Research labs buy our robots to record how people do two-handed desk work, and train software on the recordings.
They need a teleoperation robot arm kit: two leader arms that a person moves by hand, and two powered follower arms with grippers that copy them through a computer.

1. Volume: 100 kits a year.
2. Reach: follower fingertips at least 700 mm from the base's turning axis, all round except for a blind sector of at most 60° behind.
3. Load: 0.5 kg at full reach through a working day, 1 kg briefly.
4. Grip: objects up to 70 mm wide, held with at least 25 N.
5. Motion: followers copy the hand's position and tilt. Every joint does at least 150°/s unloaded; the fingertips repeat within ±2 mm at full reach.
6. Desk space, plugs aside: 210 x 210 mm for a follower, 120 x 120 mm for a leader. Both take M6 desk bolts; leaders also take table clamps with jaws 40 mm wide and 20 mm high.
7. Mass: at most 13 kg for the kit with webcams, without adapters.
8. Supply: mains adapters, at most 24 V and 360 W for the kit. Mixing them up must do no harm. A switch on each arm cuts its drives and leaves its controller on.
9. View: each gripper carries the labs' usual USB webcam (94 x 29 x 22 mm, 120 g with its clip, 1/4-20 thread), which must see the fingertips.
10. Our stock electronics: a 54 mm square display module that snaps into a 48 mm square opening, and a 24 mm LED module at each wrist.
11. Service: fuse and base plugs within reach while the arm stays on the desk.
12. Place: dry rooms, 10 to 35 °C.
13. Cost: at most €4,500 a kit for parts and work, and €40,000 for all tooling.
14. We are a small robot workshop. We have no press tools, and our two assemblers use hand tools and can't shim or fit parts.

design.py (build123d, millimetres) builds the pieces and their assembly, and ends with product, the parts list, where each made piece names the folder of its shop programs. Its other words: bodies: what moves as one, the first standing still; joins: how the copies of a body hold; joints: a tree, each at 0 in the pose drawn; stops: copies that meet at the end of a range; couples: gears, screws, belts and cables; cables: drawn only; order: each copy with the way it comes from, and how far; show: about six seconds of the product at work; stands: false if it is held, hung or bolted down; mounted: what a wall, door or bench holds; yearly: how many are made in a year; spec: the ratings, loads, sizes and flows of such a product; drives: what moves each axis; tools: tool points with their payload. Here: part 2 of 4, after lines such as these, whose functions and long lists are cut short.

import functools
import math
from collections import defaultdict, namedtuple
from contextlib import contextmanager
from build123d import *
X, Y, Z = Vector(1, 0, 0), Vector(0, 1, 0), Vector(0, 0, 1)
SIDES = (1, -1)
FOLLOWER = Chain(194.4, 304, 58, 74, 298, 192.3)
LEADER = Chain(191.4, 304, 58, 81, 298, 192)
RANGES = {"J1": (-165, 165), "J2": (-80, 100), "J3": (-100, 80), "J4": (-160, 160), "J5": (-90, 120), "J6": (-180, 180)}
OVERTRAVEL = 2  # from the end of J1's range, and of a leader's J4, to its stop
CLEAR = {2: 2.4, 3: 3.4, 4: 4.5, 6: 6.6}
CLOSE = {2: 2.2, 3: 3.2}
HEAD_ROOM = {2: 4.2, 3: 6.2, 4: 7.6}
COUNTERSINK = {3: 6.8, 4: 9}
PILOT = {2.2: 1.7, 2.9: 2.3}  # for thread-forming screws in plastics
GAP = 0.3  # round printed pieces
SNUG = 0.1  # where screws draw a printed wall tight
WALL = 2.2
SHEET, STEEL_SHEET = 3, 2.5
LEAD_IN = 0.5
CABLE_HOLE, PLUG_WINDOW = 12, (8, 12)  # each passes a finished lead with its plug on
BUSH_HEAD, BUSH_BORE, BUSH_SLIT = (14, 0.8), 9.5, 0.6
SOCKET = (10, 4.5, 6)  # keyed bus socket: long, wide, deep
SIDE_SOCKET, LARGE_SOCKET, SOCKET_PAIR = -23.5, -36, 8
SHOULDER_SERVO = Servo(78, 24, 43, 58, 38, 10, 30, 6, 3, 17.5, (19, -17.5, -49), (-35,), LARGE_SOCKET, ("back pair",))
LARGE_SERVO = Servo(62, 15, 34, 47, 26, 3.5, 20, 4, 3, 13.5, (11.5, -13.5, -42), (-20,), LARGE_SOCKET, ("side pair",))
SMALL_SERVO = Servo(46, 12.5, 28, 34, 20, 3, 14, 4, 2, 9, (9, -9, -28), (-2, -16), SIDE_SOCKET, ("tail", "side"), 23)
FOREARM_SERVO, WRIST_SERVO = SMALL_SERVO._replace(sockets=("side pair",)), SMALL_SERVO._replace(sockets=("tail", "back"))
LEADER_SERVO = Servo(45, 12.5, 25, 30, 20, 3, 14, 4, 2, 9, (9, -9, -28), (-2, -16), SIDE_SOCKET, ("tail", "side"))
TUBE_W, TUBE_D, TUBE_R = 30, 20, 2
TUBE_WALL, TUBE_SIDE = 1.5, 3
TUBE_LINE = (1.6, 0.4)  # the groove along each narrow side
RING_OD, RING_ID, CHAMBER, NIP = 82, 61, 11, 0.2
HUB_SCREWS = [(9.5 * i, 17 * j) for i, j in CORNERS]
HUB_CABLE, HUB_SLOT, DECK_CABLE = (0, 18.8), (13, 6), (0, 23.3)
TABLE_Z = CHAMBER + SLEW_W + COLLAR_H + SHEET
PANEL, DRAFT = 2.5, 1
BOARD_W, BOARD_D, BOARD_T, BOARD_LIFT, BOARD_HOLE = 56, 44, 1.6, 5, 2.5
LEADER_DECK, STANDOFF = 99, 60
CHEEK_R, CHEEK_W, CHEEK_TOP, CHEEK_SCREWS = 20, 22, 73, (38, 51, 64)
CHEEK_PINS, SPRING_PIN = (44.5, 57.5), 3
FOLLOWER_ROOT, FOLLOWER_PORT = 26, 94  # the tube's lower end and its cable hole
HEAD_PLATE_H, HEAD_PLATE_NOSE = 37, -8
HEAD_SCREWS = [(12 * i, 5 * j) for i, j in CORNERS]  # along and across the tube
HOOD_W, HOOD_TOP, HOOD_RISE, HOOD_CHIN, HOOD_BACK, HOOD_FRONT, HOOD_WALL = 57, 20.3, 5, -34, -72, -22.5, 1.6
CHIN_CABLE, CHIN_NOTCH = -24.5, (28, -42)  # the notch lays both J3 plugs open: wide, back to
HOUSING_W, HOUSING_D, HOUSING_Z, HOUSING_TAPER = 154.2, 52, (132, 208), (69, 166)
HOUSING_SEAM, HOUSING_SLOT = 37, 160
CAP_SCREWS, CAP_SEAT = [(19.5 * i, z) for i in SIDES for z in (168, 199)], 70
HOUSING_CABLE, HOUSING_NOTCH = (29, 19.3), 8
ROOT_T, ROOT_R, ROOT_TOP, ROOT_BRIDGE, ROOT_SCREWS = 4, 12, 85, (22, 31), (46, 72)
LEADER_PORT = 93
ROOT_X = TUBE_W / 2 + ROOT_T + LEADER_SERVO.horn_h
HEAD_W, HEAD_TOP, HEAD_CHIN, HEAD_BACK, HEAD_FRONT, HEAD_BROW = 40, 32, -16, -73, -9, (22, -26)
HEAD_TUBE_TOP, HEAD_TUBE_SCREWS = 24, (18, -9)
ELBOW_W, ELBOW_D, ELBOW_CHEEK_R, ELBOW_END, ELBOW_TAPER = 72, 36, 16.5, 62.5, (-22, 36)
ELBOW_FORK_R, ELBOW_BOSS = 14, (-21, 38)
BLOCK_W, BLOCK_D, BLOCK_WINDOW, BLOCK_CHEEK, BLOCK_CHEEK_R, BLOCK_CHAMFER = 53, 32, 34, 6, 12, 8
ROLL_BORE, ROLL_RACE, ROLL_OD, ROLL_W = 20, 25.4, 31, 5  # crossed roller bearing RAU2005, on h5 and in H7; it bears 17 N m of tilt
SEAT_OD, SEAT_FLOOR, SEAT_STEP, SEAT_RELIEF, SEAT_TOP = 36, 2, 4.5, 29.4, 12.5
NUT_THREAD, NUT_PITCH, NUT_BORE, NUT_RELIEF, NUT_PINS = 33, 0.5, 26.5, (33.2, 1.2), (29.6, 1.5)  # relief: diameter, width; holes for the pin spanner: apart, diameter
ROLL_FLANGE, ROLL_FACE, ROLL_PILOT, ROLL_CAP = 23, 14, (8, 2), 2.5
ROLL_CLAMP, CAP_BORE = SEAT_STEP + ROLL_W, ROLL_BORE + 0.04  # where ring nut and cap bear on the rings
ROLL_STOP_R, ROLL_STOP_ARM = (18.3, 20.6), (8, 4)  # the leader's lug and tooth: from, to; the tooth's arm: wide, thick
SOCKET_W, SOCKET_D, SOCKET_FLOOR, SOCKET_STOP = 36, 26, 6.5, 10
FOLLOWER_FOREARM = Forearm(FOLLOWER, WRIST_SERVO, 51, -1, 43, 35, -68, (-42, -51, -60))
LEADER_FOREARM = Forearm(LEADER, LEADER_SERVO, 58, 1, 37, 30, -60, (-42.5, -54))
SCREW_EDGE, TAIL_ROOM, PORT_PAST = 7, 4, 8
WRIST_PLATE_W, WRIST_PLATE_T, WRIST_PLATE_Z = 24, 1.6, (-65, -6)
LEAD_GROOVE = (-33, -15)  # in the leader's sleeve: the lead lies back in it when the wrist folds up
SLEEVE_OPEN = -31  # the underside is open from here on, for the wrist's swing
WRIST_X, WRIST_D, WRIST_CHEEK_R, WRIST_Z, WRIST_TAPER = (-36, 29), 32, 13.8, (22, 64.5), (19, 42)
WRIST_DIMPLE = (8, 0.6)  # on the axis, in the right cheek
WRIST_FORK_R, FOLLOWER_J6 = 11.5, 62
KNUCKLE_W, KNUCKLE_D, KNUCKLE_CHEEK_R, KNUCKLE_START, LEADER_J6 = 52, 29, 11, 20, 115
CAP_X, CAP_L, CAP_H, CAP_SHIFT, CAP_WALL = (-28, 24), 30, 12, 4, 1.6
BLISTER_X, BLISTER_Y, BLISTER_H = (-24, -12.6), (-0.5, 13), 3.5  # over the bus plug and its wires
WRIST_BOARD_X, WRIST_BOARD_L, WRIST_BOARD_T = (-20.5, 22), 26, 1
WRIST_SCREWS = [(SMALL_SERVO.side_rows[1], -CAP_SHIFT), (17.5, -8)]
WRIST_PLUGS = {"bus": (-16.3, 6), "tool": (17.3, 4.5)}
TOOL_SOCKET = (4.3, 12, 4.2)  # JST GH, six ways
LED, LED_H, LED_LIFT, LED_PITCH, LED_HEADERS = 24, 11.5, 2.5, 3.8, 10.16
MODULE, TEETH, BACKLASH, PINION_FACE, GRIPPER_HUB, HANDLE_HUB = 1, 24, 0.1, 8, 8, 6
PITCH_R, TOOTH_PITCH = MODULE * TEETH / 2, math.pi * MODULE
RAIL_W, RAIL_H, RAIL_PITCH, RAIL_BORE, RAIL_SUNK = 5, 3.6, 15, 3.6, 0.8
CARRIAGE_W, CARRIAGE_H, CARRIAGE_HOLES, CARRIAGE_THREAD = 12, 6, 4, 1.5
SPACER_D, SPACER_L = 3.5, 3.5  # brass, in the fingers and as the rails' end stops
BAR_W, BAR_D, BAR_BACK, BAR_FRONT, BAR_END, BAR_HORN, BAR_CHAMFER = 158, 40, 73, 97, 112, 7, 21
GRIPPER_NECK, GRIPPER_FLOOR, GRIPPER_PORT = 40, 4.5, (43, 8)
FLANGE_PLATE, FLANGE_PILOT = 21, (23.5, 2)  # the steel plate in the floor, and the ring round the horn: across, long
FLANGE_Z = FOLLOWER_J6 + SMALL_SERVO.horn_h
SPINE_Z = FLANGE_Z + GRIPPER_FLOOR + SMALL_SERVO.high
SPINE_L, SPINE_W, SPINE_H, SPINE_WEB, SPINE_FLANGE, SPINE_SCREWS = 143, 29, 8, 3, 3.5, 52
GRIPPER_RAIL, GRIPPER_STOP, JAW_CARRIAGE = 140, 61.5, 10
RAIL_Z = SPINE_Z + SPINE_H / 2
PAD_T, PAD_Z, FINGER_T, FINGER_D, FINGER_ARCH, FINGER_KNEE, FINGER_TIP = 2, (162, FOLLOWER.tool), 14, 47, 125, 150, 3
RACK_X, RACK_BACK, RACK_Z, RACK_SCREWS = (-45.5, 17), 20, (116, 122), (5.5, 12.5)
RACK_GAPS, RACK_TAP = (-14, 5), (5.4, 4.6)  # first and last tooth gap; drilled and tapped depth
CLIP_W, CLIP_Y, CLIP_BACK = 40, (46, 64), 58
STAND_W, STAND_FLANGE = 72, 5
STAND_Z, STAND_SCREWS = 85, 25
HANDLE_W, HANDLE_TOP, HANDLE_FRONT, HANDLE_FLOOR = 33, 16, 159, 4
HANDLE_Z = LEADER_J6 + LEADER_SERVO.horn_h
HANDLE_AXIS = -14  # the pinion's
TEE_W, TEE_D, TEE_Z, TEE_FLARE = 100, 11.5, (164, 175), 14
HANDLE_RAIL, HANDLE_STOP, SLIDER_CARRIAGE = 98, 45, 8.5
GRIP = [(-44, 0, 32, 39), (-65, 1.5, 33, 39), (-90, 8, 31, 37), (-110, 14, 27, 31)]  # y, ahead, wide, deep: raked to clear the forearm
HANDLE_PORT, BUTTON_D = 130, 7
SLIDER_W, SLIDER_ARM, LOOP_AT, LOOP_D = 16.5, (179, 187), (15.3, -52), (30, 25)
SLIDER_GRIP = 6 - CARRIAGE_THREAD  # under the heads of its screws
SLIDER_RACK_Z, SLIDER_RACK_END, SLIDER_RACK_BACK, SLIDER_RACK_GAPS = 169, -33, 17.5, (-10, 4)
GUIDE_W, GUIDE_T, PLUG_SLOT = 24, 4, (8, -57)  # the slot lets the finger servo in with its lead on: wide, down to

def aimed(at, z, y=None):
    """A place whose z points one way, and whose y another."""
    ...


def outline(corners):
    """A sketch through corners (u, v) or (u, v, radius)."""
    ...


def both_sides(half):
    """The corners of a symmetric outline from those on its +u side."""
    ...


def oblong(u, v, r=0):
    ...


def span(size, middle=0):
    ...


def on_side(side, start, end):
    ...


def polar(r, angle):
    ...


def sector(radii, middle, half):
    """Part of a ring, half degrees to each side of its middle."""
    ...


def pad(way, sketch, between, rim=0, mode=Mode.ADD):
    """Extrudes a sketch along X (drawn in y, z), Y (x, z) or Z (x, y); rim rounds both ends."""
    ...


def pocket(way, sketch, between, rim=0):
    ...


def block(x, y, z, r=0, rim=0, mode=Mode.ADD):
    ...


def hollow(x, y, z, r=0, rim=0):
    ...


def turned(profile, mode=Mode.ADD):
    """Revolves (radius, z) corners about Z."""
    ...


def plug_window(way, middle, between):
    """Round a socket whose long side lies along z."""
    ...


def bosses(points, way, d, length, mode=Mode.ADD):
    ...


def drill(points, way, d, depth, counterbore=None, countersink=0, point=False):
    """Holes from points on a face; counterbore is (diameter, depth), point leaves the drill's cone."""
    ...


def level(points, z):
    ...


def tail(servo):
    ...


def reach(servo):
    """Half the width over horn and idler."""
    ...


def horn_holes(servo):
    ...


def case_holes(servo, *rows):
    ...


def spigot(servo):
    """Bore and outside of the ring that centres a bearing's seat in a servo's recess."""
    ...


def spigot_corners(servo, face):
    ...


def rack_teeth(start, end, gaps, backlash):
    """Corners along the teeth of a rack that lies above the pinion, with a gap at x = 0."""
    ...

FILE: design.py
def make_root_plate():
    half = CHEEK_W / 2
    with BuildPart() as plate:
        with BuildSketch():
            Circle(CHEEK_R)
            add(oblong(span(CHEEK_W), (0, CHEEK_TOP), half - 3))
        extrude(amount=SHEET)
        fillet([e for e in plate.edges().filter_by(Axis.Z) if abs(abs(e.center().X) - half) < 0.01 and e.center().Y < CHEEK_R], 10)
        drill(level(horn_holes(SHOULDER_SERVO) + [(0, y) for y in CHEEK_SCREWS], 0), Z, CLEAR[3], SHEET)
        drill([(0, y, 0) for y in CHEEK_PINS], Z, SPRING_PIN, SHEET)
        drill([(0, 0, 0)], Z, 12, SHEET)
    return plate.part


# ---------------------------------------------------------------- leader shoulder

LEADER_TABLE = LEADER_DECK + TABLE_Z


def housing_face(inset):
    (low, high), (toe, knee), half = HOUSING_Z, HOUSING_TAPER, HOUSING_W / 2
    return outline(both_sides([(toe - inset, low + inset, 9 - inset), (half - inset, knee, 30), (half - inset, high - inset, 8 - inset)]))


def make_shoulder_frame():
    servo, top = LEADER_SERVO, HOUSING_Z[1]
    back, seat, nose = ROOT_X + servo.high, LEADER.shoulder - tail(servo), LEADER.shoulder + servo.nose
    cradle, inner = servo.thick / 2 + GAP, HOUSING_D / 2 - WALL
    with BuildPart() as frame:
        pad(X, oblong(span(HOUSING_D), HOUSING_Z, 3), span(2 * HOUSING_SEAM))
        bosses([(0, 0, LEADER_TABLE)], Z, RING_OD, HOUSING_Z[0] - LEADER_TABLE - GAP)
        bosses([(0, 0, LEADER_TABLE)], Z, HOUSING_D - 2, 10)
        hollow(span(2 * ROOT_X), span(HOUSING_D), (HOUSING_SLOT, top))
        hollow(span(2 * HOUSING_SEAM), span(2 * inner), (HOUSING_Z[0] + WALL, seat - WALL))
        hollow(span(2 * ROOT_X - 4), span(2 * inner - 2), (LEADER_TABLE + SHEET, HOUSING_SLOT), 6)
        for side in SIDES:
            hollow(on_side(side, ROOT_X + WALL, HOUSING_SEAM), span(2 * inner), (seat - WALL, top - WALL))
            block(on_side(side, ROOT_X, back + SHEET), span(2 * (cradle + WALL)), (seat - WALL, nose))
            block(on_side(side, ROOT_X, HOUSING_SEAM), span(2 * (cradle + WALL)), (nose, top - WALL))
            for y, z in CAP_SCREWS:
                block(on_side(side, back - 6, back + SHEET), on_side(math.copysign(1, y), cradle, abs(y)), span(4, z))
            bosses([(side * (back - 6), y, z) for y, z in CAP_SCREWS], X * side, 7, CAP_SEAT - back + 6)
            drill([(side * CAP_SEAT, y, z) for y, z in CAP_SCREWS], -X * side, PILOT[2.9], 10)
            hollow(on_side(side, ROOT_X, back), span(2 * cradle), (seat, top))
            hollow(on_side(side, ROOT_X + 8, back - 8), span(8), (seat - WALL, seat), 2)
            hollow(on_side(side, ROOT_X + 8, back - 8), on_side(side, cradle, cradle + WALL), span(8, LEADER.shoulder + SIDE_SOCKET))
            drill([(side * back, u, LEADER.shoulder + v) for u, v in case_holes(servo, 0, 2)], X * side, CLEAR[2], SHEET)
        notch = HOUSING_NOTCH / 2  # open to the seam: the lead is laid in before the cap goes on
        hollow((HOUSING_CABLE[0] - notch, HOUSING_SEAM + notch), span(HOUSING_NOTCH, HOUSING_CABLE[1]), (top - WALL, top), notch)
        drill(level(HUB_SCREWS, LEADER_TABLE), Z, CLEAR[4], SHEET)
        drill([(*HUB_CABLE, LEADER_TABLE)], Z, CABLE_HOLE, SHEET)
    return frame.part


def make_shoulder_cap():
    top, end = HOUSING_Z[1], HOUSING_W / 2
    with BuildPart() as cap:
        pad(Y, housing_face(0), span(HOUSING_D), 3)
        pocket(Y, housing_face(WALL), span(HOUSING_D - 2 * WALL), 1)
        split(bisect_by=Plane.YZ.offset(HOUSING_SEAM + GAP), keep=Keep.TOP)
        block((ROOT_X, HOUSING_SEAM + 1), span(LEADER_SERVO.thick), (top - WALL, top))  # tongue over the servo
        bosses([(CAP_SEAT, y, z) for y, z in CAP_SCREWS], X, 9, end - CAP_SEAT - 1.5)
        drill([(end, y, z) for y, z in CAP_SCREWS], -X, CLEAR[3], end - CAP_SEAT, (HEAD_ROOM[3], end - CAP_SEAT - 2.5))
    return cap.part


def make_root_cheek():
    inner = TUBE_W / 2
    with BuildPart() as cheek:
        pad(X, oblong(span(2 * ROOT_R), (-ROOT_R, ROOT_TOP), ROOT_R), (inner, inner + ROOT_T), 0.8)
        block((GAP / 2, inner + 1), span(2 * ROOT_R - 2), ROOT_BRIDGE)
        drill([(inner, y, z) for y, z in horn_holes(LEADER_SERVO) + [(0, z) for z in ROOT_SCREWS]], X, CLEAR[3], ROOT_T)
    return cheek.part


# ---------------------------------------------------------------- tubes

def tube_sizes(start, end, screws, port, front=None, pins=()):
    """A tube's ends, its tapped holes in both sides (y, z), its cable hole in one side (z, side), one in its front, and its holes for spring pins."""
    return dict(start=start, end=end, screws=screws, port=port, front=front, pins=pins)


def in_line(*heights):
    return [(0, z) for z in heights]


def socket_screws(forearm):
    return SOCKET_STOP + SCREW_EDGE, (SOCKET_STOP + forearm.socket) / 2, forearm.socket - SCREW_EDGE


def tube_stop(forearm):
    """Where the tube ends in the wrist sleeve, from J5."""
    return -tail(forearm.servo) - TAIL_ROOM


def forearm_tube(forearm):
    wrist = forearm.chain.forearm - forearm.chain.roll
    return tube_sizes(SOCKET_STOP, wrist + tube_stop(forearm), in_line(*socket_screws(forearm), *(wrist + z for z in forearm.sleeve_screws)), (forearm.socket + PORT_PAST, forearm.port))


FOLLOWER_UPPER = tube_sizes(FOLLOWER_ROOT, FOLLOWER.rise + HEAD_PLATE_H / 2 - 1, in_line(*CHEEK_SCREWS) + [(v, FOLLOWER.rise + u) for u, v in HEAD_SCREWS], (FOLLOWER_PORT, 1), FOLLOWER.rise + CHIN_CABLE, CHEEK_PINS)
LEADER_UPPER = tube_sizes(ROOT_BRIDGE[1], LEADER.rise + HEAD_TUBE_TOP, in_line(*ROOT_SCREWS, *(LEADER.rise + y for y in HEAD_TUBE_SCREWS)), (LEADER_PORT, 1), LEADER.rise)
FOLLOWER_FORE, LEADER_FORE = forearm_tube(FOLLOWER_FOREARM), forearm_tube(LEADER_FOREARM)

TUBE_SECTION = both_sides([(TUBE_W / 2, -TUBE_D / 2, TUBE_R), (TUBE_W / 2, -TUBE_LINE[0] / 2), (TUBE_W / 2 - TUBE_LINE[1], 0), (TUBE_W / 2, TUBE_LINE[0] / 2), (TUBE_W / 2, TUBE_D / 2, TUBE_R)])
TUBE_VOID = both_sides([(TUBE_W / 2 - TUBE_SIDE, side * (TUBE_WALL - TUBE_D / 2), 1) for side in SIDES])


def make_tube(start, end, screws, port, front, pins):
    with BuildPart() as tube:
        pad(Z, outline(TUBE_SECTION), (start, end))
        pocket(Z, outline(TUBE_VOID), (start, end))
        for side in SIDES:
            drill([(side * TUBE_W / 2, y, z) for y, z in screws], -X * side, 3, TUBE_SIDE)
            if pins:
                drill([(side * TUBE_W / 2, 0, z) for z in pins], -X * side, SPRING_PIN, TUBE_SIDE)
        drill([(port[1] * TUBE_W / 2, 0, port[0])], -X * port[1], CABLE_HOLE, TUBE_SIDE)
        if front:
            drill([(0, -TUBE_D / 2, front)], Y, CABLE_HOLE, TUBE_WALL)
    return tube.part


def make_follower_upper_tube():
    return make_tube(**FOLLOWER_UPPER)


def make_follower_forearm_tube():
    return make_tube(**FOLLOWER_FORE)


def make_leader_upper_tube():
    return make_tube(**LEADER_UPPER)


def make_leader_forearm_tube():
    return make_tube(**LEADER_FORE)


# ---------------------------------------------------------------- elbow heads: J3 at the origin, z forward, the tube below

HEAD_PAD = (LARGE_SERVO.high - TUBE_W) / 2
HEAD_PAD_Y = (-FOLLOWER.offset - TUBE_D / 2, -tail(LARGE_SERVO) - 1)
HEAD_NOTCH = LARGE_SERVO.horn_d / 2 + 1


def make_head_plate():
    """Lies on the servo's face at z = 0; its pad reaches down to the tube"""
    with BuildPart() as plate:
        block(span(HEAD_PLATE_H), (HEAD_PAD_Y[0], HEAD_PLATE_NOSE), (-HEAD_PAD, SHEET), 2)
        hollow(span(HEAD_PLATE_H), (HEAD_PAD_Y[1], 0), (-HEAD_PAD, 0))
        drill([(0, 0, SHEET)], -Z, 2 * HEAD_NOTCH, SHEET)
        drill(level(case_holes(LARGE_SERVO, 1, 2), SHEET), -Z, CLEAR[3], SHEET, countersink=COUNTERSINK[3])
        drill([(u, v - FOLLOWER.offset, SHEET) for u, v in HEAD_SCREWS], -Z, CLEAR[3], SHEET + HEAD_PAD, (HEAD_ROOM[3], 3.3))
        drill([(0, -FOLLOWER.offset, SHEET)], -Z, 3, SHEET + HEAD_PAD)
    return plate.part


def make_hood():
    half, inner, tube = HOOD_W / 2, LARGE_SERVO.high / 2 + SHEET + SNUG, -FOLLOWER.offset
    with BuildPart() as hood:
        pad(X, outline([(HOOD_TOP - 0.5, HOOD_FRONT + 8), (HOOD_TOP + HOOD_RISE, HOOD_BACK, 4.5), (HOOD_CHIN, HOOD_BACK, 6), (HOOD_CHIN, HOOD_FRONT + 8)]), span(HOOD_W), 3.5)
        split(bisect_by=Plane.XY.offset(HOOD_FRONT), keep=Keep.BOTTOM)
        roof, back, front = HOOD_TOP - HOOD_WALL, HOOD_BACK + SHEET, HOOD_FRONT - WALL
        pocket(X, outline([(roof, front), (roof + HOOD_RISE - 1, back, 1), (HOOD_CHIN + WALL, back, 2), (HOOD_CHIN + WALL, front)]), span(2 * inner - 6))
        hollow(span(2 * inner), span(HEAD_PLATE_H + 2 * (HOOD_TOP - HOOD_WALL - HEAD_PLATE_H / 2)), (HEAD_PAD_Y[0] - GAP, HOOD_FRONT))
        pocket(Y, oblong(span(TUBE_W + 2 * GAP), span(TUBE_D + 2 * GAP, tube), TUBE_R), (HOOD_CHIN, HOOD_CHIN + 5))
        pocket(Y, oblong(span(CHIN_NOTCH[0]), (CHIN_NOTCH[1], 0), 3), (HOOD_CHIN, 0))
        for side in SIDES:
            drill([(side * half, u, tube + v) for u, v in HEAD_SCREWS], -X * side, HEAD_ROOM[3], half - inner)
            drill([(side * half, 0, tube)], -X * side, CLEAR[3], half - inner)
    return hood.part


def make_leader_head():
    servo, half, tube = LEADER_SERVO, HEAD_W / 2, -LEADER.offset
    lip, case = servo.thick / 2 + GAP, servo.high / 2 + SNUG
    side_view = [(HEAD_TOP, HEAD_BACK, 3), (*HEAD_BROW, 8), (lip + 1.6, HEAD_FRONT), (-lip - 2, HEAD_FRONT), (HEAD_CHIN, HEAD_BROW[1], 20), (HEAD_CHIN, HEAD_BACK, 4)]
    with BuildPart() as head:
        pad(X, outline(side_view), span(HEAD_W), 1.5)
        hollow(span(2 * case), span(2 * lip), (tube + TUBE_D / 2 + 2.5, 0))
        pocket(Y, oblong(span(TUBE_W + 2 * SNUG), span(TUBE_D + GAP, tube), TUBE_R), (HEAD_CHIN, HEAD_TUBE_TOP))
        drill([(-half, 0, 0)], X, servo.horn_d + 2, HEAD_W)
        drill([(0, 0, tube)], Z, BUSH_HEAD[0] + 2 * GAP, TUBE_D)
        pocket(Y, oblong(span(PLUG_WINDOW[1]), span(PLUG_WINDOW[0], SIDE_SOCKET), 2), (HEAD_CHIN, 0))
        for side in SIDES:
            drill([(side * half, y, z) for y, z in case_holes(servo, 2)], -X * side, CLEAR[2], half, (HEAD_ROOM[2], half - case - 2))
            drill([(side * half, y, tube) for y in HEAD_TUBE_SCREWS], -X * side, CLEAR[3], half, (HEAD_ROOM[3], half - TUBE_W / 2 - SNUG - 2.5))
    return head.part


# ---------------------------------------------------------------- elbow blocks and J4

FOLLOWER_J4, LEADER_J4 = FOLLOWER.roll - ROLL_FACE, LEADER.roll - ROLL_FACE
ELBOW_WEB, WRIST_WEB = FOLLOWER_J4 - SMALL_SERVO.high, FOLLOWER_J6 - SMALL_SERVO.high


def make_fork(servo, r, web, thick):
    """A bent U: countersunk screws hold its legs on horn and idler without play, and the next servo's back is screwed to its web"""
    inner, outer = reach(servo), reach(servo) + thick
    with BuildPart() as fork:
        pad(Y, outline([(inner, -r), (outer, -r), (outer, web, 2 * thick), (-outer, web, 2 * thick), (-outer, -r), (-inner, -r), (-inner, web - thick, thick), (inner, web - thick, thick)]), span(2 * r))
        pad(X, outline([(-r, -r, r), (r, -r, r), (r, web), (-r, web)]), span(2 * outer), mode=Mode.INTERSECT)
        for side in SIDES:
            drill([(side * outer, y, z) for y, z in horn_holes(servo)], -X * side, CLEAR[3], thick, countersink=COUNTERSINK[3])
        drill(level(case_holes(SMALL_SERVO, 0, 1), web - thick), Z, CLEAR[2], thick)
    return fork.part


def make_elbow_fork():
    """Steel: the idler turns freely, so the leg on the horn carries all of the torque."""
    return make_fork(LARGE_SERVO, ELBOW_FORK_R, ELBOW_WEB, STEEL_SHEET)


def make_wrist_fork():
    return make_fork(SMALL_SERVO, WRIST_FORK_R, WRIST_WEB, SHEET)


def cheek_side(r, depth, shoulder, end, corner=3):
    """Side view of a fork's cover: round about the axis, and full depth from the shoulder on."""
    return outline(both_sides([(r, -r, r), (r, 2, 10), (depth / 2, shoulder, 10), (depth / 2, end, corner)]))


def add_roll_collar(depth, front, end):
    """The swelling of an elbow block over the J4 bearing's seat."""
    r = SEAT_OD / 2 + GAP + 1.3
    turned([(0, front - 7), (depth / 2 - 1, front - 7), (r, front - 1), (r, end, 0.8), (0, end)])


@functools.cache
def elbow_shell():
    half, slot, (toe, knee) = ELBOW_W / 2, HOOD_W / 2 + GAP, ELBOW_TAPER
    start = ELBOW_WEB - SHEET + 0.5
    with BuildPart() as shell:
        pad(X, cheek_side(ELBOW_CHEEK_R, ELBOW_D, start, ELBOW_END, 3.5), span(ELBOW_W), 3)
        pocket(Y, outline([(-half, knee), (toe, ELBOW_END), (-half, ELBOW_END)]), span(ELBOW_D))
        add_roll_collar(ELBOW_D, FOLLOWER_J4, FOLLOWER.roll - SHEET)
        with BuildPart(mode=Mode.SUBTRACT):
            pad(X, cheek_side(ELBOW_CHEEK_R - WALL, ELBOW_D - 2 * WALL, start, FOLLOWER_J4, 1), span(ELBOW_W - 2 * WALL))
            pocket(Y, outline([(WALL - half, knee - 1), (toe + 1, FOLLOWER_J4), (WALL - half, FOLLOWER_J4)]), span(ELBOW_D))
        hollow(span(2 * slot), span(ELBOW_D), (-ELBOW_D, start))
        drill([(0, 0, FOLLOWER.roll)], -Z, SEAT_OD + 2 * GAP, ROLL_FACE + GAP)
        drill([(-v, u, ELBOW_END) for u, v in case_holes(SMALL_SERVO, 2)], -Z, CLEAR[2], SHEET)
        bosses([(ELBOW_BOSS[0], 1 - ELBOW_D / 2, ELBOW_BOSS[1])], Y, 9, ELBOW_D - 2)
    return shell.part


def make_elbow_top():
    with BuildPart() as cover:
        add(elbow_shell())
        split(bisect_by=Plane.XZ, keep=Keep.BOTTOM)
        drill([(ELBOW_BOSS[0], 0, ELBOW_BOSS[1])], Y, PILOT[2.9], 10)
    return cover.part


def make_elbow_bottom():
    half = ELBOW_D / 2
    with BuildPart() as cover:
        add(elbow_shell())
        split(bisect_by=Plane.XZ, keep=Keep.TOP)
        drill([(ELBOW_BOSS[0], -half, ELBOW_BOSS[1])], Y, CLEAR[3], half, (HEAD_ROOM[3], half - 2.5))
        for side in SIDES:
            plug_window(Y, (-SIDE_SOCKET, FOLLOWER_J4 - SMALL_SERVO.high / 2 + side * SOCKET_PAIR), (-half, WALL - half))
    return cover.part


def add_cheeks(servo, inner, outer):
    """Bosses that meet horn and idler, and their sunk screw holes, on a printed fork."""
    for side in SIDES:
        bosses([(side * (reach(servo) + SNUG), 0, 0)], X * side, servo.horn_d + 1, inner - reach(servo))
        drill([(side * outer, y, z) for y, z in horn_holes(servo)], -X * side, CLEAR[3], outer, (HEAD_ROOM[3], outer - reach(servo) - 5.5))


ROLL_STOP_HALF = (180 - RANGES["J4"][1] - OVERTRAVEL) / 2


def make_elbow_block():
    servo, half, inner = LEADER_SERVO, BLOCK_W / 2, BLOCK_W / 2 - BLOCK_CHEEK
    end, cradle, belly = LEADER.roll - SHEET, servo.thick / 2 + GAP, tail(servo) + GAP
    middle = LEADER_J4 - servo.high / 2
    with BuildPart() as body:
        pad(X, cheek_side(BLOCK_CHEEK_R, BLOCK_D, BLOCK_WINDOW, end), span(BLOCK_W), 1.5)
        for side in SIDES:
            pocket(Y, outline([(side * half, end - BLOCK_CHAMFER), (side * half, end), (side * (half - BLOCK_CHAMFER), end)]), span(BLOCK_D))
            pocket(Y, oblong(on_side(side, cradle + WALL, half - WALL), (BLOCK_WINDOW + SHEET, LEADER_J4 - WALL), 2), (-BLOCK_D / 2, BLOCK_D / 2 - WALL))
        pocket(Y, oblong(span(2 * inner), (-BLOCK_D, BLOCK_WINDOW), 3), span(BLOCK_D))
        block(span(2 * (cradle + WALL)), (-belly - WALL, 0), (BLOCK_WINDOW, LEADER_J4), 5)
        add_roll_collar(BLOCK_D, LEADER_J4, end)
        hollow(span(2 * cradle), (-belly, servo.nose + GAP), (LEADER_J4 - servo.high, end), 3)
        drill([(0, 0, end)], -Z, SEAT_OD + 2 * GAP, end - LEADER_J4 + GAP)
        drill(level(case_holes(servo, 0, 1), BLOCK_WINDOW), Z, CLEAR[2], SHEET)
        pad(Z, sector(ROLL_STOP_R, 90, ROLL_STOP_HALF), (end - 5, LEADER.roll - GAP))  # the lug that stops J4 both ways
        plug_window(Y, (0, middle), (-belly - WALL, -belly))
        plug_window(X, (SIDE_SOCKET, middle), (-cradle - WALL, -cradle))
        add_cheeks(servo, inner, half)
    return body.part


def make_roll_seat():
    outside, bore, thread, (relief, wide) = SEAT_OD / 2, ROLL_OD / 2, NUT_THREAD / 2, NUT_RELIEF
    ledge = ROLL_CLAMP - NIP
    with BuildPart() as seat:
        turned([*spigot_corners(SMALL_SERVO, 0), (outside, 0), (outside, SEAT_TOP - GAP), (outside - GAP, SEAT_TOP), (thread, SEAT_TOP), (thread, ledge + wide), (relief / 2, ledge + wide), (relief / 2, ledge),
                (bore + GAP, ledge), (bore, ledge - GAP), (bore, SEAT_STEP), (SEAT_RELIEF / 2, SEAT_STEP), (SEAT_RELIEF / 2, SEAT_FLOOR), (spigot(SMALL_SERVO)[0] / 2, SEAT_FLOOR)])
        drill(level(case_holes(SMALL_SERVO, 0, 1), 0), Z, CLOSE[2], SEAT_FLOOR)
    return seat.part


def make_ring_nut():
    """Clamps the bearing's outer ring in the seat."""
    high, (apart, d) = SEAT_TOP - ROLL_CLAMP, NUT_PINS
    with BuildPart() as nut:
        turned([(NUT_BORE / 2, 0), (NUT_THREAD / 2 - GAP, 0), (NUT_THREAD / 2, GAP), (NUT_THREAD / 2, high), (NUT_BORE / 2, high)])
        drill([(side * apart / 2, 0, 0) for side in SIDES], Z, d, high)
    return nut.part


ROLL_HUB_TOP = ROLL_FACE - ROLL_CAP - NIP


def make_roll_hub():
    start, shaft, flange = SMALL_SERVO.horn_h, ROLL_BORE / 2, ROLL_FLANGE / 2
    with BuildPart() as hub:
        turned([(0, start), (flange - LEAD_IN, start), (flange, start + LEAD_IN), (flange, SEAT_STEP), (shaft, SEAT_STEP), (shaft, ROLL_HUB_TOP - LEAD_IN), (shaft - LEAD_IN, ROLL_HUB_TOP), (0, ROLL_HUB_TOP)])
        drill(level(horn_holes(SMALL_SERVO), start), Z, CLOSE[3], ROLL_HUB_TOP - start)
    return hub.part


def make_roll_cap():
    """Clamps the bearing's inner ring on the hub, and centres the socket."""
    floor, bore, flange, (pilot, long) = ROLL_FACE - ROLL_CAP, CAP_BORE / 2, ROLL_FLANGE / 2, ROLL_PILOT
    with BuildPart() as cap:
        turned([(0, floor), (bore, floor), (bore, ROLL_CLAMP + GAP), (bore + GAP, ROLL_CLAMP), (flange, ROLL_CLAMP), (flange, ROLL_FACE), (pilot / 2, ROLL_FACE),
                (pilot / 2, ROLL_FACE + long - LEAD_IN), (pilot / 2 - LEAD_IN, ROLL_FACE + long), (0, ROLL_FACE + long)])
        drill(level(horn_holes(SMALL_SERVO), floor), Z, CLOSE[3], ROLL_CAP)
    return cap.part


# ---------------------------------------------------------------- forearms

TUBE_POCKET = (span(TUBE_W + 2 * SNUG), span(TUBE_D + GAP))


def drill_tube_screws(half, heights):
    for side in SIDES:
        drill([(side * half, 0, z) for z in heights], -X * side, CLEAR[3], half, (HEAD_ROOM[3], half - TUBE_W / 2 - SNUG - 2.5))


def make_socket(forearm):
    with BuildPart() as socket:
        block(span(SOCKET_W), span(SOCKET_D), (0, forearm.socket), 3, 1)
        hollow(*TUBE_POCKET, (SOCKET_STOP, forearm.socket), TUBE_R)
        hollow(span(TUBE_W - 2 * TUBE_SIDE), span(TUBE_D - 2 * TUBE_WALL), (SOCKET_FLOOR, SOCKET_STOP), 1)
        drill([(0, 0, 0)], Z, ROLL_PILOT[0] + 0.2, ROLL_PILOT[1] + GAP, countersink=ROLL_PILOT[0] + 1)
        drill(level(horn_holes(SMALL_SERVO), 0), Z, CLEAR[3], SOCKET_FLOOR)
        drill_tube_screws(SOCKET_W / 2, socket_screws(forearm))
    return socket.part


def make_socket_plate():
    """Spreads the four screws' force over the socket's nylon floor"""
    with BuildPart() as plate:
        block(span(TUBE_W - 2 * TUBE_SIDE - 2 * GAP), span(TUBE_D - 2 * TUBE_WALL - 2 * GAP), (0, SHEET), 2)
        drill(level(horn_holes(SMALL_SERVO), 0), Z, CLEAR[3], SHEET)
    return plate.part


def make_follower_socket():
    return make_socket(FOLLOWER_FOREARM)


def make_leader_socket():
    """A tooth under its root meets the elbow block's lug"""
    wide, thick = ROLL_STOP_ARM
    with BuildPart() as socket:
        add(make_socket(LEADER_FOREARM))
        block(span(wide), (-ROLL_STOP_R[1], 1.5 - SOCKET_D / 2), (0, thick), 0.5)
        pad(Z, sector(ROLL_STOP_R, -90, ROLL_STOP_HALF), (GAP - SHEET, 0))
    return socket.part


WRIST_PAD = (WRIST_SERVO.high - TUBE_W) / 2
WRIST_PAD_END = -tail(WRIST_SERVO) - 1
WRIST_PLATE_X = WRIST_SERVO.high / 2 + WRIST_PLATE_T
WRIST_WINDOW = (span(SOCKET[0] + 1.5), span(SOCKET[1] + 1.5, SIDE_SOCKET), 2)


def make_wrist_plate():
    """Ties the J5 servo to the tube. It lies on the servo's face at z = 0, and its pad reaches down to the tube."""
    first, middle, last = FOLLOWER_FOREARM.sleeve_screws
    with BuildPart() as plate:
        block(span(WRIST_PLATE_W), WRIST_PLATE_Z, (-WRIST_PAD, WRIST_PLATE_T), 1.5)
        hollow(span(WRIST_PLATE_W), (WRIST_PAD_END, 0), (-WRIST_PAD, 0))
        drill([(0, 0, 0)], Z, WRIST_SERVO.horn_d + 1, WRIST_PLATE_T)
        pocket(Z, oblong(*WRIST_WINDOW), (0, WRIST_PLATE_T))
        drill(level(case_holes(WRIST_SERVO, 1, 2), 0), Z, CLOSE[2], WRIST_PLATE_T)
        drill([(0, y, WRIST_PLATE_T) for y in (first, last)], -Z, CLEAR[3], WRIST_PLATE_T + WRIST_PAD, countersink=COUNTERSINK[3])
        drill([(0, middle, WRIST_PLATE_T)], -Z, CLEAR[3], WRIST_PLATE_T + WRIST_PAD)
    return plate.part


def add_sleeve_rooms(forearm):
    """Pockets for the tube and the J5 servo, with J5 at the origin."""
    servo, half = forearm.servo, forearm.sleeve_w / 2
    case, stop = servo.high / 2 + SNUG, tube_stop(forearm)
    hollow(*TUBE_POCKET, (forearm.sleeve_start, stop), TUBE_R)
    hollow(span(TUBE_W - 2 * TUBE_SIDE), span(TUBE_D - 2 * TUBE_WALL), (stop, 0), 1)
    hollow(span(2 * case), span(servo.thick + 2 * GAP), (-tail(servo) - GAP, servo.nose + 5))
    hollow(span(2 * half), (-forearm.sleeve_d, -servo.thick / 2), (SLEEVE_OPEN, servo.nose + 5))


SLEEVE_SEAT = WRIST_PLATE_X + SNUG + 1.4


def make_follower_sleeve():
    """A cover over the wrist plates, held by the middle screw of each."""
    forearm, swing, room = FOLLOWER_FOREARM, WRIST_CHEEK_R + 1, WRIST_PLATE_W / 2 + GAP
    half, deep, (first, middle, last) = forearm.sleeve_w / 2, forearm.sleeve_d / 2, forearm.sleeve_screws
    with BuildPart() as sleeve:
        block(span(2 * half), span(2 * deep), (forearm.sleeve_start, -SMALL_SERVO.horn_d / 2 - 3), 2.5, 1.2)
        add_sleeve_rooms(forearm)
        hollow(span(2 * (WRIST_PLATE_X + SNUG)), span(2 * room), (WRIST_PLATE_Z[0] - GAP, 0))
        hollow(span(2 * (reach(SMALL_SERVO) - 0.6)), (-deep, room), (SLEEVE_OPEN, 0))  # over the screws' heads
        for side in SIDES:
            drill([(side * half, 0, z) for z in (first, last)], -X * side, COUNTERSINK[3] + GAP, half)
            drill([(side * half, 0, middle)], -X * side, CLEAR[3], half, (HEAD_ROOM[3], half - SLEEVE_SEAT))
        pocket(X, oblong(WRIST_WINDOW[0], (WRIST_WINDOW[1][0], 0), 2), (-half, 0))  # the bus leaves here, outside the fork's swing
        slant = math.radians(RANGES["J5"][1] - 90)
        relief = outline([(deep, -swing - 1), (deep, 0), (-deep, 0), (-deep, -(WRIST_D / 2 + 0.6) / math.cos(slant) - deep * math.tan(slant)), (6, -swing - 1)])
        for side in SIDES:  # the fork's cheeks swing past here
            pocket(X, relief, on_side(side, reach(SMALL_SERVO) - 0.6, half))
        pocket(Y, oblong(span(TUBE_W - 4), (forearm.sleeve_start + 4, SLEEVE_OPEN - 6), 3), (-deep, -room - WALL))
    return sleeve.part


def make_leader_sleeve():
    forearm, servo = LEADER_FOREARM, LEADER_SERVO
    half, deep, start = forearm.sleeve_w / 2, forearm.sleeve_d / 2, forearm.sleeve_start
    with BuildPart() as sleeve:
        pad(X, outline(both_sides([(SOCKET_D / 2, start, 1.5), (deep, tube_stop(forearm), 20), (deep, servo.nose - 6, 5)])), span(2 * half), 1.2)
        for side in SIDES:
            pocket(Y, outline([(side * half, servo.rows[2] + 4), (side * half, servo.nose), (side * (servo.high / 2 - 1), servo.nose), (side * (servo.high / 2 - 1), -6), (side * (half - 1.5), -servo.horn_d / 2 - 1)]), span(2 * deep))
        add_sleeve_rooms(forearm)
        drill_tube_screws(half, forearm.sleeve_screws)
        for side in SIDES:
            drill([(side * half, y, z) for y, z in case_holes(servo, 2)], -X * side, CLEAR[2], half, (HEAD_ROOM[2], half - servo.high / 2 - SNUG - 2))
        hollow(span(2 * half), (-deep, servo.thick / 2 + GAP), (-servo.horn_d / 2 - 1.5, servo.nose))
        pocket(Y, oblong(span(PLUG_WINDOW[1]), LEAD_GROOVE, 2), (servo.thick / 2, deep))
    return sleeve.part


# ---------------------------------------------------------------- wrists

def cap_place(servo, front, depth):
    """Where wrist board and cap lie on a wrist block."""
    return aimed((0, depth / 2, front - servo.high / 2 - CAP_SHIFT), Y, -Z)


def drill_cap_holes(servo, front, depth):
    (left, middle), (right, ahead) = ((x, front - servo.high / 2 - CAP_SHIFT - y) for x, y in WRIST_SCREWS)
    drill([(left, depth / 2, middle)], -Y, CLEAR[2], SHEET)
    drill([(right, depth / 2, ahead)], -Y, PILOT[2.2], 8)
    pocket(Y, oblong(span(6, SIDE_SOCKET), span(SOCKET[0] + 1, middle), 1.5), (servo.thick / 2, depth / 2))


WRIST_BOSS = (19.5, 36)


@functools.cache
def wrist_shell():
    (left, right), (start, end), (toe, knee), slot = WRIST_X, WRIST_Z, WRIST_TAPER, reach(SMALL_SERVO)
    wall = (WRIST_D - SMALL_SERVO.thick) / 2
    with BuildPart() as shell:
        pad(X, cheek_side(WRIST_CHEEK_R, WRIST_D, WRIST_WEB, end, 3), WRIST_X, 2.5)
        pocket(Y, outline([(right, knee), (right, end), (toe, end)]), span(WRIST_D))
        with BuildPart(mode=Mode.SUBTRACT):
            pad(X, cheek_side(WRIST_CHEEK_R - wall, SMALL_SERVO.thick, WRIST_WEB - 2, FOLLOWER_J6, 0), (left + WALL, right - WALL))
            pocket(Y, outline([(right - WALL, WRIST_WEB + 2), (right - WALL, end), (SMALL_SERVO.nose + GAP, end), (SMALL_SERVO.nose + GAP, WRIST_WEB + 2)]), span(WRIST_D))
        hollow(span(2 * slot), span(WRIST_D), (-WRIST_D, start))
        hollow(span(2 * slot), (-WRIST_D, 0), (start, WRIST_WEB - 0.5))
        drill([(right, 0, 0)], -X, *WRIST_DIMPLE)
        drill([(0, 0, end)], -Z, FLANGE_PILOT[0] + 1, SHEET)
        drill([(v, u, end) for u, v in case_holes(SMALL_SERVO, 2)], -Z, CLEAR[2], SHEET)
        plug_window(X, (0, FOLLOWER_J6 - SMALL_SERVO.high / 2), (left, left + SHEET))
    return shell.part


def make_wrist_top():
    with BuildPart() as cover:
        add(wrist_shell())
        split(bisect_by=Plane.XZ, keep=Keep.BOTTOM)
        drill([(WRIST_BOSS[0], 0, WRIST_BOSS[1])], Y, PILOT[2.9], 10)
        drill_cap_holes(SMALL_SERVO, FOLLOWER_J6, WRIST_D)
    return cover.part


def make_wrist_bottom():
    half = WRIST_D / 2
    with BuildPart() as cover:
        add(wrist_shell())
        split(bisect_by=Plane.XZ, keep=Keep.TOP)
        drill([(WRIST_BOSS[0], -half, WRIST_BOSS[1])], Y, CLEAR[3], half, (HEAD_ROOM[3], half - 2.5))
    return cover.part

def make_wrist_block():
    servo, half, deep = LEADER_SERVO, KNUCKLE_W / 2, KNUCKLE_D / 2
    inner, back, left = reach(servo) + 2, LEADER_J6 - servo.high, -tail(servo) - GAP - 1.6
    middle, end = LEADER_J6 - servo.high / 2, LEADER_J6 - 2
    with BuildPart() as body:
        pad(X, cheek_side(KNUCKLE_CHEEK_R, KNUCKLE_D, KNUCKLE_START + 4, end, 2), span(KNUCKLE_W), 1.5)
        block((left, 0), span(KNUCKLE_D), (back - SHEET, end), 4)
        pocket(Y, outline([(half, end - 8), (half, end), (half - 5, end)]), span(KNUCKLE_D))
        hollow(span(2 * inner), span(KNUCKLE_D), (-KNUCKLE_D, KNUCKLE_START))
        hollow(span(2 * inner), (-deep, -7), (KNUCKLE_START, KNUCKLE_START + 5))  # clears the sleeve at full swing
        hollow(span(2 * inner), (-KNUCKLE_D, deep - SHEET), (KNUCKLE_START + 5, back - SHEET), 3)  # the neck is a channel, open below
        hollow((-tail(servo) - GAP, servo.nose + GAP), (-servo.thick / 2, servo.thick / 2 + SNUG), (back, end), 3)
        plug_window(X, (0, middle), (left, left + SHEET))
        drill([(x, -deep, middle) for x in servo.side_rows], Y, CLEAR[2], SHEET)
        drill_cap_holes(servo, LEADER_J6, KNUCKLE_D)
        add_cheeks(servo, inner, half)
    return body.part


def make_wrist_board():
    with BuildPart() as board:
        block(WRIST_BOARD_X, span(WRIST_BOARD_L), (0, WRIST_BOARD_T))
        drill(level(WRIST_SCREWS, 0), Z, BOARD_HOLE, WRIST_BOARD_T)
    return board.part


def make_wrist_cap():
    (left, right), (x, y) = CAP_X, WRIST_PLUGS["tool"]
    with BuildPart() as cap:
        block(CAP_X, span(CAP_L), (0, CAP_H), 3)
        fillet(cap.edges().group_by(Axis.Z)[-1], 1.5)
        block(BLISTER_X, BLISTER_Y, (CAP_H - 2, CAP_H + BLISTER_H), 2, 1.2)
        hollow((left + CAP_WALL, right - CAP_WALL), span(CAP_L - 2 * CAP_WALL), (0, CAP_H - CAP_WALL))
        hollow(*((low + CAP_WALL, high - CAP_WALL) for low, high in (BLISTER_X, BLISTER_Y)), (0, CAP_H + BLISTER_H - CAP_WALL))
        bosses(level(WRIST_SCREWS, WRIST_BOARD_T + 1.5), Z, 6.6, CAP_H - WRIST_BOARD_T - 2.5)
        bosses(level(WRIST_SCREWS, WRIST_BOARD_T), Z, 4.8, 2)
        drill(level(WRIST_SCREWS, CAP_H), -Z, 2.5, CAP_H, (4.5, CAP_H - 4))
        hollow(span(LED + 2 * GAP), span(LED + 2 * GAP), (WRIST_BOARD_T, CAP_H), 3)
        hollow(span(TOOL_SOCKET[0] + 2 * GAP, x), span(TOOL_SOCKET[1] - 3 + 2 * GAP, y), (WRIST_BOARD_T, CAP_H))
        pocket(Y, oblong(span(8, WRIST_PLUGS["bus"][0] - 5), (-4, 9), 2.5), (CAP_L / 2 - SHEET, CAP_L / 2))  # notch for the bus lead
    return cap.part


# ---------------------------------------------------------------- gripper

def make_pinion(hub):
    """On a small horn, with a tooth on +x"""
    base, root, tip = PITCH_R * math.cos(math.radians(20)), PITCH_R - 1.25 * MODULE, PITCH_R + MODULE

    def half_tooth(r):
        roll = lambda radius: math.tan(a := math.acos(min(1, base / radius))) - a
        return math.degrees((TOOTH_PITCH - 2 * BACKLASH) / 4 / PITCH_R + roll(PITCH_R) - roll(r))

    radii = [base + (tip - base) * k / 4 for k in range(5)]
    with BuildPart() as pinion:
        bosses([(0, 0, 0)], Z, SMALL_SERVO.horn_d, hub)
        with BuildSketch(Plane.XY.offset(hub)):
            with BuildLine():
                for k in range(TEETH):
                    middle, step = k * 360 / TEETH, 360 / TEETH
                    rising, falling = ([polar(r, middle + side * half_tooth(r)) for r in radii] for side in (-1, 1))
                    foot = half_tooth(base)
                    Line(polar(root, middle - foot), rising[0])
                    Spline(*rising)
                    ThreePointArc(rising[-1], polar(tip, middle), falling[-1])
                    Spline(*reversed(falling))
                    Line(falling[0], polar(root, middle + foot))
                    ThreePointArc(polar(root, middle + foot), polar(root, middle + step / 2), polar(root, middle + step - foot))
            make_face()
        extrude(amount=PINION_FACE)
        drill(level(horn_holes(SMALL_SERVO), 0), Z, CLOSE[3], hub + PINION_FACE)
    return pinion.part


def make_gripper_pinion():
    return make_pinion(GRIPPER_HUB)


def make_handle_pinion():
    return make_pinion(HANDLE_HUB)


FLANGE_PLATE_Z = FLANGE_Z + GRIPPER_FLOOR - NIP - STEEL_SHEET


def make_flange_plate():
    """Clamps the gripper's nylon floor on the J6 horn, and keys it by its square"""
    with BuildPart() as plate:
        block(span(FLANGE_PLATE), span(FLANGE_PLATE), (0, STEEL_SHEET), 2)
        drill(level(horn_holes(SMALL_SERVO), STEEL_SHEET), -Z, CLEAR[3], STEEL_SHEET, countersink=COUNTERSINK[3])
    return plate.part


def make_gripper_body():
    servo, half, deep = SMALL_SERVO, BAR_W / 2, BAR_D / 2
    seat, cradle, far = FLANGE_Z + GRIPPER_FLOOR, servo.thick / 2 + GAP, tail(servo) + GAP
    plan = both_sides([(half - BAR_CHAMFER, BAR_BACK, 4), (half, BAR_BACK + BAR_CHAMFER, 4), (half, BAR_END, 3), (half - BAR_HORN, BAR_END, 2), (half - BAR_HORN, BAR_FRONT, 2)])
    with BuildPart() as body:
        pad(Y, outline(plan), span(BAR_D), 1.5)
        room = [(half - BAR_CHAMFER - 1, BAR_BACK + WALL), (half - BAR_HORN - 2, BAR_FRONT - 6), (half - BAR_HORN - 2, BAR_FRONT)]
        pocket(Y, outline(both_sides(room)), span(BAR_D - 2 * WALL))
        bosses([(0, 0, FLANGE_Z)], Z, GRIPPER_NECK, BAR_BACK - FLANGE_Z + 1)
        block((-servo.nose - GAP - WALL, far + WALL), span(2 * (cradle + WALL)), (seat - 2, BAR_BACK + 7), 5)
        hollow((-servo.nose - GAP, far), span(2 * cradle), (seat, BAR_FRONT), 3)
        hollow(span(FLANGE_PLATE + 2 * SNUG), span(FLANGE_PLATE + 2 * SNUG), (FLANGE_PLATE_Z, seat), 1.5)
        drill(level(horn_holes(servo), seat), -Z, CLEAR[3], GRIPPER_FLOOR)
        bosses([(0, 0, FLANGE_Z)], -Z, *FLANGE_PILOT)
        drill([(0, 0, FLANGE_Z - FLANGE_PILOT[1])], Z, servo.horn_d + 2 * SNUG, FLANGE_PILOT[1], countersink=servo.horn_d + 2 * LEAD_IN)
        for side in SIDES:
            x = side * SPINE_SCREWS
            block(span(2, x), span(BAR_D - 2), (BAR_BACK + 1, BAR_FRONT))
            bosses([(x, 0, BAR_BACK + 1)], Z, 10, SPINE_Z - BAR_BACK - 1)
            drill([(x, 0, SPINE_Z)], -Z, PILOT[2.9], 12)
        bosses([(side * STAND_SCREWS, deep - 1, STAND_Z) for side in SIDES], -Y, 7, deep - 1 - cradle)
        drill([(side * STAND_SCREWS, deep, STAND_Z) for side in SIDES], -Y, PILOT[2.2], deep - cradle)  # right through, so that the powder runs out
        drill([(*GRIPPER_PORT, BAR_BACK)], Z, CABLE_HOLE, WALL)
    return body.part


SPINE_RAIL_HOLES = [GRIPPER_STOP - k * RAIL_PITCH for k in (0, 3, 5, 8)]  # the two rails lie end for end, and each stops one jaw


def make_spine():
    """A channel that carries the servo behind it and a rail on each flange."""
    with BuildPart() as spine:
        block(span(SPINE_L), span(SPINE_W), (0, SPINE_H))
        hollow(span(SPINE_L), span(SPINE_W - 2 * SPINE_FLANGE), (SPINE_WEB, SPINE_H))
        drill([(0, 0, 0)], Z, SMALL_SERVO.horn_d + 1, SPINE_WEB)
        drill([(-v, u, 0) for u, v in case_holes(SMALL_SERVO, 0, 2)], Z, CLEAR[2], SPINE_WEB)
        drill([(side * SPINE_SCREWS, 0, 0) for side in SIDES], Z, CLEAR[3], SPINE_WEB)
        for side in SIDES:
            drill([(side * x, side * SPINE_W / 2, SPINE_H / 2) for x in SPINE_RAIL_HOLES], -Y * side, 2, SPINE_FLANGE)
    return spine.part


FINGER_INNER, FINGER_LEDGE = SPINE_W / 2 + CARRIAGE_H + SNUG / 2, SPINE_W / 2 + RAIL_H + GAP


def make_finger():
    """The right finger, shut: its pad's face is at x = 0."""
    half, outer, tip = FINGER_D / 2, PAD_T + FINGER_T, FOLLOWER.tool
    middle = sum(RACK_Z) / 2
    with BuildPart() as finger:
        pad(X, outline(both_sides([(half, BAR_FRONT + 0.6, 1), (half, FINGER_KNEE, 25), (FINGER_TIP, tip, 2)])), (PAD_T, outer))
        pad(Y, outline([(PAD_T, BAR_FRONT, 2), (outer, BAR_FRONT, 2), (outer, FINGER_KNEE, 20), (PAD_T + FINGER_TIP, tip, 1.2), (PAD_T, tip)]), span(FINGER_D), mode=Mode.INTERSECT)
        hollow((0, outer), span(2 * FINGER_LEDGE), (BAR_FRONT, FINGER_ARCH))
        for z in (span(CARRIAGE_W + 2 * SNUG, RAIL_Z), (RACK_Z[0] - GAP, FINGER_ARCH)):  # two ledges stay on each cheek: they hold the carriage by its sides against the grip's moment
            hollow((0, outer), span(2 * FINGER_INNER), z)
        block((PAD_T, outer), (RACK_BACK, FINGER_INNER), (RACK_Z[0] - GAP, FINGER_ARCH))
        pocket(X, oblong(span(FINGER_D - 8), (FINGER_ARCH + 4, FINGER_KNEE - 5), 4), (PAD_T, outer - WALL))
        for side in SIDES:
            drill([(JAW_CARRIAGE, side * half, RAIL_Z + k * CARRIAGE_HOLES) for k in SIDES], -Y * side, SPACER_D - 0.1, half - FINGER_INNER)
            drill([(PAD_T + FINGER_T / 2, side * half, FINGER_KNEE - 1)], -Y * side, 3, 5)
            drill([(PAD_T + FINGER_T / 2 + k * 4.5, side * half, FINGER_KNEE - 1) for k in SIDES], -Y * side, 1.6, 2)
        drill([(x, half, middle) for x in RACK_SCREWS], -Y, CLEAR[2], half - RACK_BACK, (HEAD_ROOM[2], 1.5))
    return finger.part


def pad_half_width(z):
    return FINGER_TIP + (FINGER_D / 2 - FINGER_TIP) * (FOLLOWER.tool - z) / (FOLLOWER.tool - FINGER_KNEE) - 1


def make_grip_pad():
    with BuildPart() as rubber:
        pad(Z, outline(both_sides([(pad_half_width(z), z - PAD_Z[0], 1.5) for z in PAD_Z])), (0, PAD_T))
    return rubber.part


def make_rack():
    """In the right finger's frame, on z = 0"""
    start, end = RACK_X
    high = RACK_Z[1] - RACK_Z[0]
    with BuildPart() as rack:
        pad(Z, outline([*rack_teeth(start, end, RACK_GAPS, BACKLASH), (end, RACK_BACK), (start, RACK_BACK)]), (0, high))
        drill([(x, RACK_BACK, high / 2) for x in RACK_SCREWS], -Y, 1.6, RACK_TAP[0], (2, RACK_TAP[1]), point=True)
    return rack.part


def make_camera_stand():
    """A flange with sloping ends on the bar."""
    floor, top = BAR_D / 2, CLIP_Y[0]
    with BuildPart() as stand:
        pad(Z, outline(both_sides([(STAND_W / 2, floor), (STAND_W / 2, floor + 1), (STAND_W / 2 + 1 - STAND_FLANGE, floor + STAND_FLANGE, 1), (CLIP_W / 2 - 1, floor + STAND_FLANGE, 2), (CLIP_W / 2 - 3, top)])), span(22, STAND_Z))
        pocket(Y, oblong(span(CLIP_W - 12), span(17, STAND_Z), 3), (floor, top - 4))
        drill([(0, top, STAND_Z)], -Y, 6.8, 4)
        drill([(side * STAND_SCREWS, floor, STAND_Z) for side in SIDES], Y, 2.5, STAND_FLANGE)
    return stand.part


# ---------------------------------------------------------------- handle

RAIL_Y = HANDLE_TOP - TEE_D / 2
GRIP_Z = (HANDLE_Z + HANDLE_FRONT) / 2
BUTTONS = [(-55, GRIP_Z - GRIP[1][3] / 2 + 1, -1), (-88, GRIP_Z + 25.5, 1)]  # y, z, and the way each looks along z; the second is the grip switch, under the fingers


def add_grip(inset, mode):
    rows = GRIP[:-1] + [(GRIP[-1][0] + inset, *GRIP[-1][1:])]
    with BuildPart(mode=Mode.PRIVATE) as grip:
        loft([Pos(0, y, GRIP_Z + ahead) * Plane.XZ.location * oblong(span(wide - 2 * inset), span(deep - 2 * inset), 0.42 * wide - inset) for y, ahead, wide, deep in rows])
        fillet(grip.edges().group_by(Axis.Y)[0], 7 - inset)
    add(grip.part, mode=mode)


def make_handle():
    servo, half, (tee_back, tee_front) = LEADER_SERVO, HANDLE_W / 2, TEE_Z
    cradle, far, floor = servo.thick / 2 + SNUG, HANDLE_AXIS - tail(servo) - GAP, HANDLE_Z + HANDLE_FLOOR
    middle = HANDLE_FRONT - servo.high / 2
    tee = both_sides([(half, HANDLE_Z, 6), (half, tee_back - 1.5, TEE_FLARE), (TEE_W / 2, tee_back + 1, 2), (TEE_W / 2, tee_front, 1.6)])
    with BuildPart() as handle:
        pad(Y, outline(tee), span(TEE_D, RAIL_Y), 1.5)
        pad(Y, outline(both_sides([(half, HANDLE_Z, 6), (half, HANDLE_FRONT, 1)])), (far - WALL, RAIL_Y))
        add_grip(0, Mode.ADD)
        add_grip(PANEL, Mode.SUBTRACT)
        for y, z, out in BUTTONS:
            block(span(16), (y - 8, y + 7), tuple(sorted((z, z - 6.5 * out))), 6)  # the button's panel
            drill([(0, y, z + 2 * out)], -Z * out, BUTTON_D + 0.2, 8, (10.6, 2))
            drill([(0, y, z - PANEL * out)], -Z * out, 11.5, 5)
        hollow(span(2 * cradle), (far, HANDLE_AXIS + servo.nose + GAP), (HANDLE_FRONT - servo.high, HANDLE_FRONT))
        hollow(span(2 * cradle - 6), (far - 4, HANDLE_TOP - SHEET), (floor, HANDLE_FRONT - 8), 3)
        hollow(span(PLUG_SLOT[0]), (PLUG_SLOT[1], HANDLE_AXIS), (middle - PLUG_WINDOW[1] / 2, HANDLE_FRONT + 1), 2)
        block(span(GUIDE_W), (HANDLE_AXIS + SLIDER_RACK_BACK + GAP, RAIL_Y), (SLIDER_RACK_Z, tee_front))  # backs the right slider's rack
        drill([(0, HANDLE_TOP, HANDLE_PORT)], -Y, CABLE_HOLE, SHEET)
        drill(level(horn_holes(servo), tee_front), -Z, CLEAR[3], tee_front - HANDLE_Z, (HEAD_ROOM[3], tee_front - floor))
        for side in SIDES:
            drill([(side * half, HANDLE_AXIS + y, middle) for y in servo.side_rows], -X * side, CLEAR[2], half, (HEAD_ROOM[2], half - cradle - 2))
        drill([(side * x, RAIL_Y, tee_front) for side in SIDES for x in (HANDLE_STOP, HANDLE_STOP - RAIL_PITCH)], -Z, 2.2, 7, (3, 4))
    return handle.part


def make_rack_guide():
    """On the finger servo's face: it backs the left slider's rack, and covers the plug's slot"""
    wall, top = HANDLE_AXIS - SLIDER_RACK_BACK - GAP, TEE_Z[1]
    with BuildPart() as guide:
        block(span(GUIDE_W), (PLUG_SLOT[1] - 1, wall), (HANDLE_FRONT, HANDLE_FRONT + SHEET), 1)
        block(span(GUIDE_W), (wall - GUIDE_T, wall), (HANDLE_FRONT, top), 1)
        pad(X, outline([(wall - GUIDE_T, top), (wall - GUIDE_T, HANDLE_FRONT), (wall - 4 * GUIDE_T, HANDLE_FRONT)]), span(GUIDE_T))
        drill([(x, HANDLE_AXIS + y, HANDLE_FRONT) for x, y in case_holes(LEADER_SERVO, 2)], Z, CLEAR[2], SHEET)
    return guide.part


def make_slider(side):
    """A finger slider, shut. The right one's rack lies above the pinion, the left one's below it."""
    low, high = SLIDER_ARM
    seat, (x, y), (outside, bore) = TEE_Z[1] + CARRIAGE_H, LOOP_AT, LOOP_D
    body = on_side(side, 0, SLIDER_W)
    rack = Pos(0, HANDLE_AXIS) * Rot(Z=90 - 90 * side) * outline([*rack_teeth(SLIDER_RACK_END, SLIDER_W, SLIDER_RACK_GAPS, 2 * BACKLASH), (SLIDER_W, SLIDER_RACK_BACK), (SLIDER_RACK_END, SLIDER_RACK_BACK)])
    with BuildPart() as slider:
        pad(Y, oblong(body, (low, LEADER.tool), 1.2), (HANDLE_AXIS + 8, HANDLE_TOP + 3), 1)
        hollow(body, span(CARRIAGE_W + 2 * GAP, RAIL_Y), (low, seat))
        block(on_side(side, 0.6, 11), (y + bore / 4, 0), SLIDER_ARM, 0, 1)
        drill([(side * x, y, low)], Z, bore + 3, high - low)
        revolve(Pos(side * x, y) * Plane.XZ.location * oblong((bore / 2, outside / 2), SLIDER_ARM, 1.2), Axis((side * x, y, 0), Z))
        pad(Z, rack, (SLIDER_RACK_Z, TEE_Z[1] + 0.5))
        block(on_side(side, 2, 11), tuple(HANDLE_AXIS + v for v in on_side(side, PITCH_R + 2, SLIDER_RACK_BACK)), (TEE_Z[1], low + 1))
        drill([(side * SLIDER_CARRIAGE, RAIL_Y + k * CARRIAGE_HOLES, LEADER.tool) for k in SIDES], -Z, CLEAR[2], LEADER.tool - seat, (HEAD_ROOM[2], LEADER.tool - seat - SLIDER_GRIP))
    return slider.part


def make_right_slider():
    return make_slider(1)


def make_left_slider():
    return make_slider(-1)


# ---------------------------------------------------------------- putting the arms together

PLACES = defaultdict(list)  # each piece's copies
BODIES = defaultdict(list, desk=[])
ORDER, JOINS, JOINTS, DRIVES, COUPLES, STOPS, TOOLS, MOUNTED = ([] for _ in range(8))
HERE = Location()

# Screws: kind, diameter, length
SCREWS = {
    "Cap screw M2x5": ("cap", 2, 5), "Cap screw M2x6": ("cap", 2, 6), "Cap screw M2x8": ("cap", 2, 8), "Cap screw M2x10": ("cap", 2, 10),
    "Cap screw M3x8": ("cap", 3, 8), "Cap screw M3x10": ("cap", 3, 10), "Cap screw M3x12": ("cap", 3, 12), "Cap screw M3x25": ("cap", 3, 25),
    "Cap screw M4x16": ("cap", 4, 16), "Cap screw M4x10": ("cap", 4, 10),
    "Button screw M2x6": ("button", 2, 6), "Button screw M3x6": ("button", 3, 6), "Button screw M3x8": ("button", 3, 8), "Button screw M3x18": ("button", 3, 18), "Button screw M3x20": ("button", 3, 20),
    "Countersunk screw M3x8": ("countersunk", 3, 8), "Countersunk screw M3x25": ("countersunk", 3, 25), "Countersunk screw M3x30": ("countersunk", 3, 30),
    "Countersunk screw M4x12": ("countersunk", 4, 12), "Rail screw M2x6": ("rail", 2, 6), "Rail screw M2x10": ("rail", 2, 10),
    "Tapping screw 2.2x6.5": ("tapping", 2.2, 6.5), "Tapping screw 2.2x9.5": ("tapping", 2.2, 9.5), "Tapping screw 2.9x9.5": ("tapping", 2.9, 9.5), "Tapping screw 2.9x13": ("tapping", 2.9, 13),
}


def numbers(vector):
    return [round(v, 5) for v in vector]
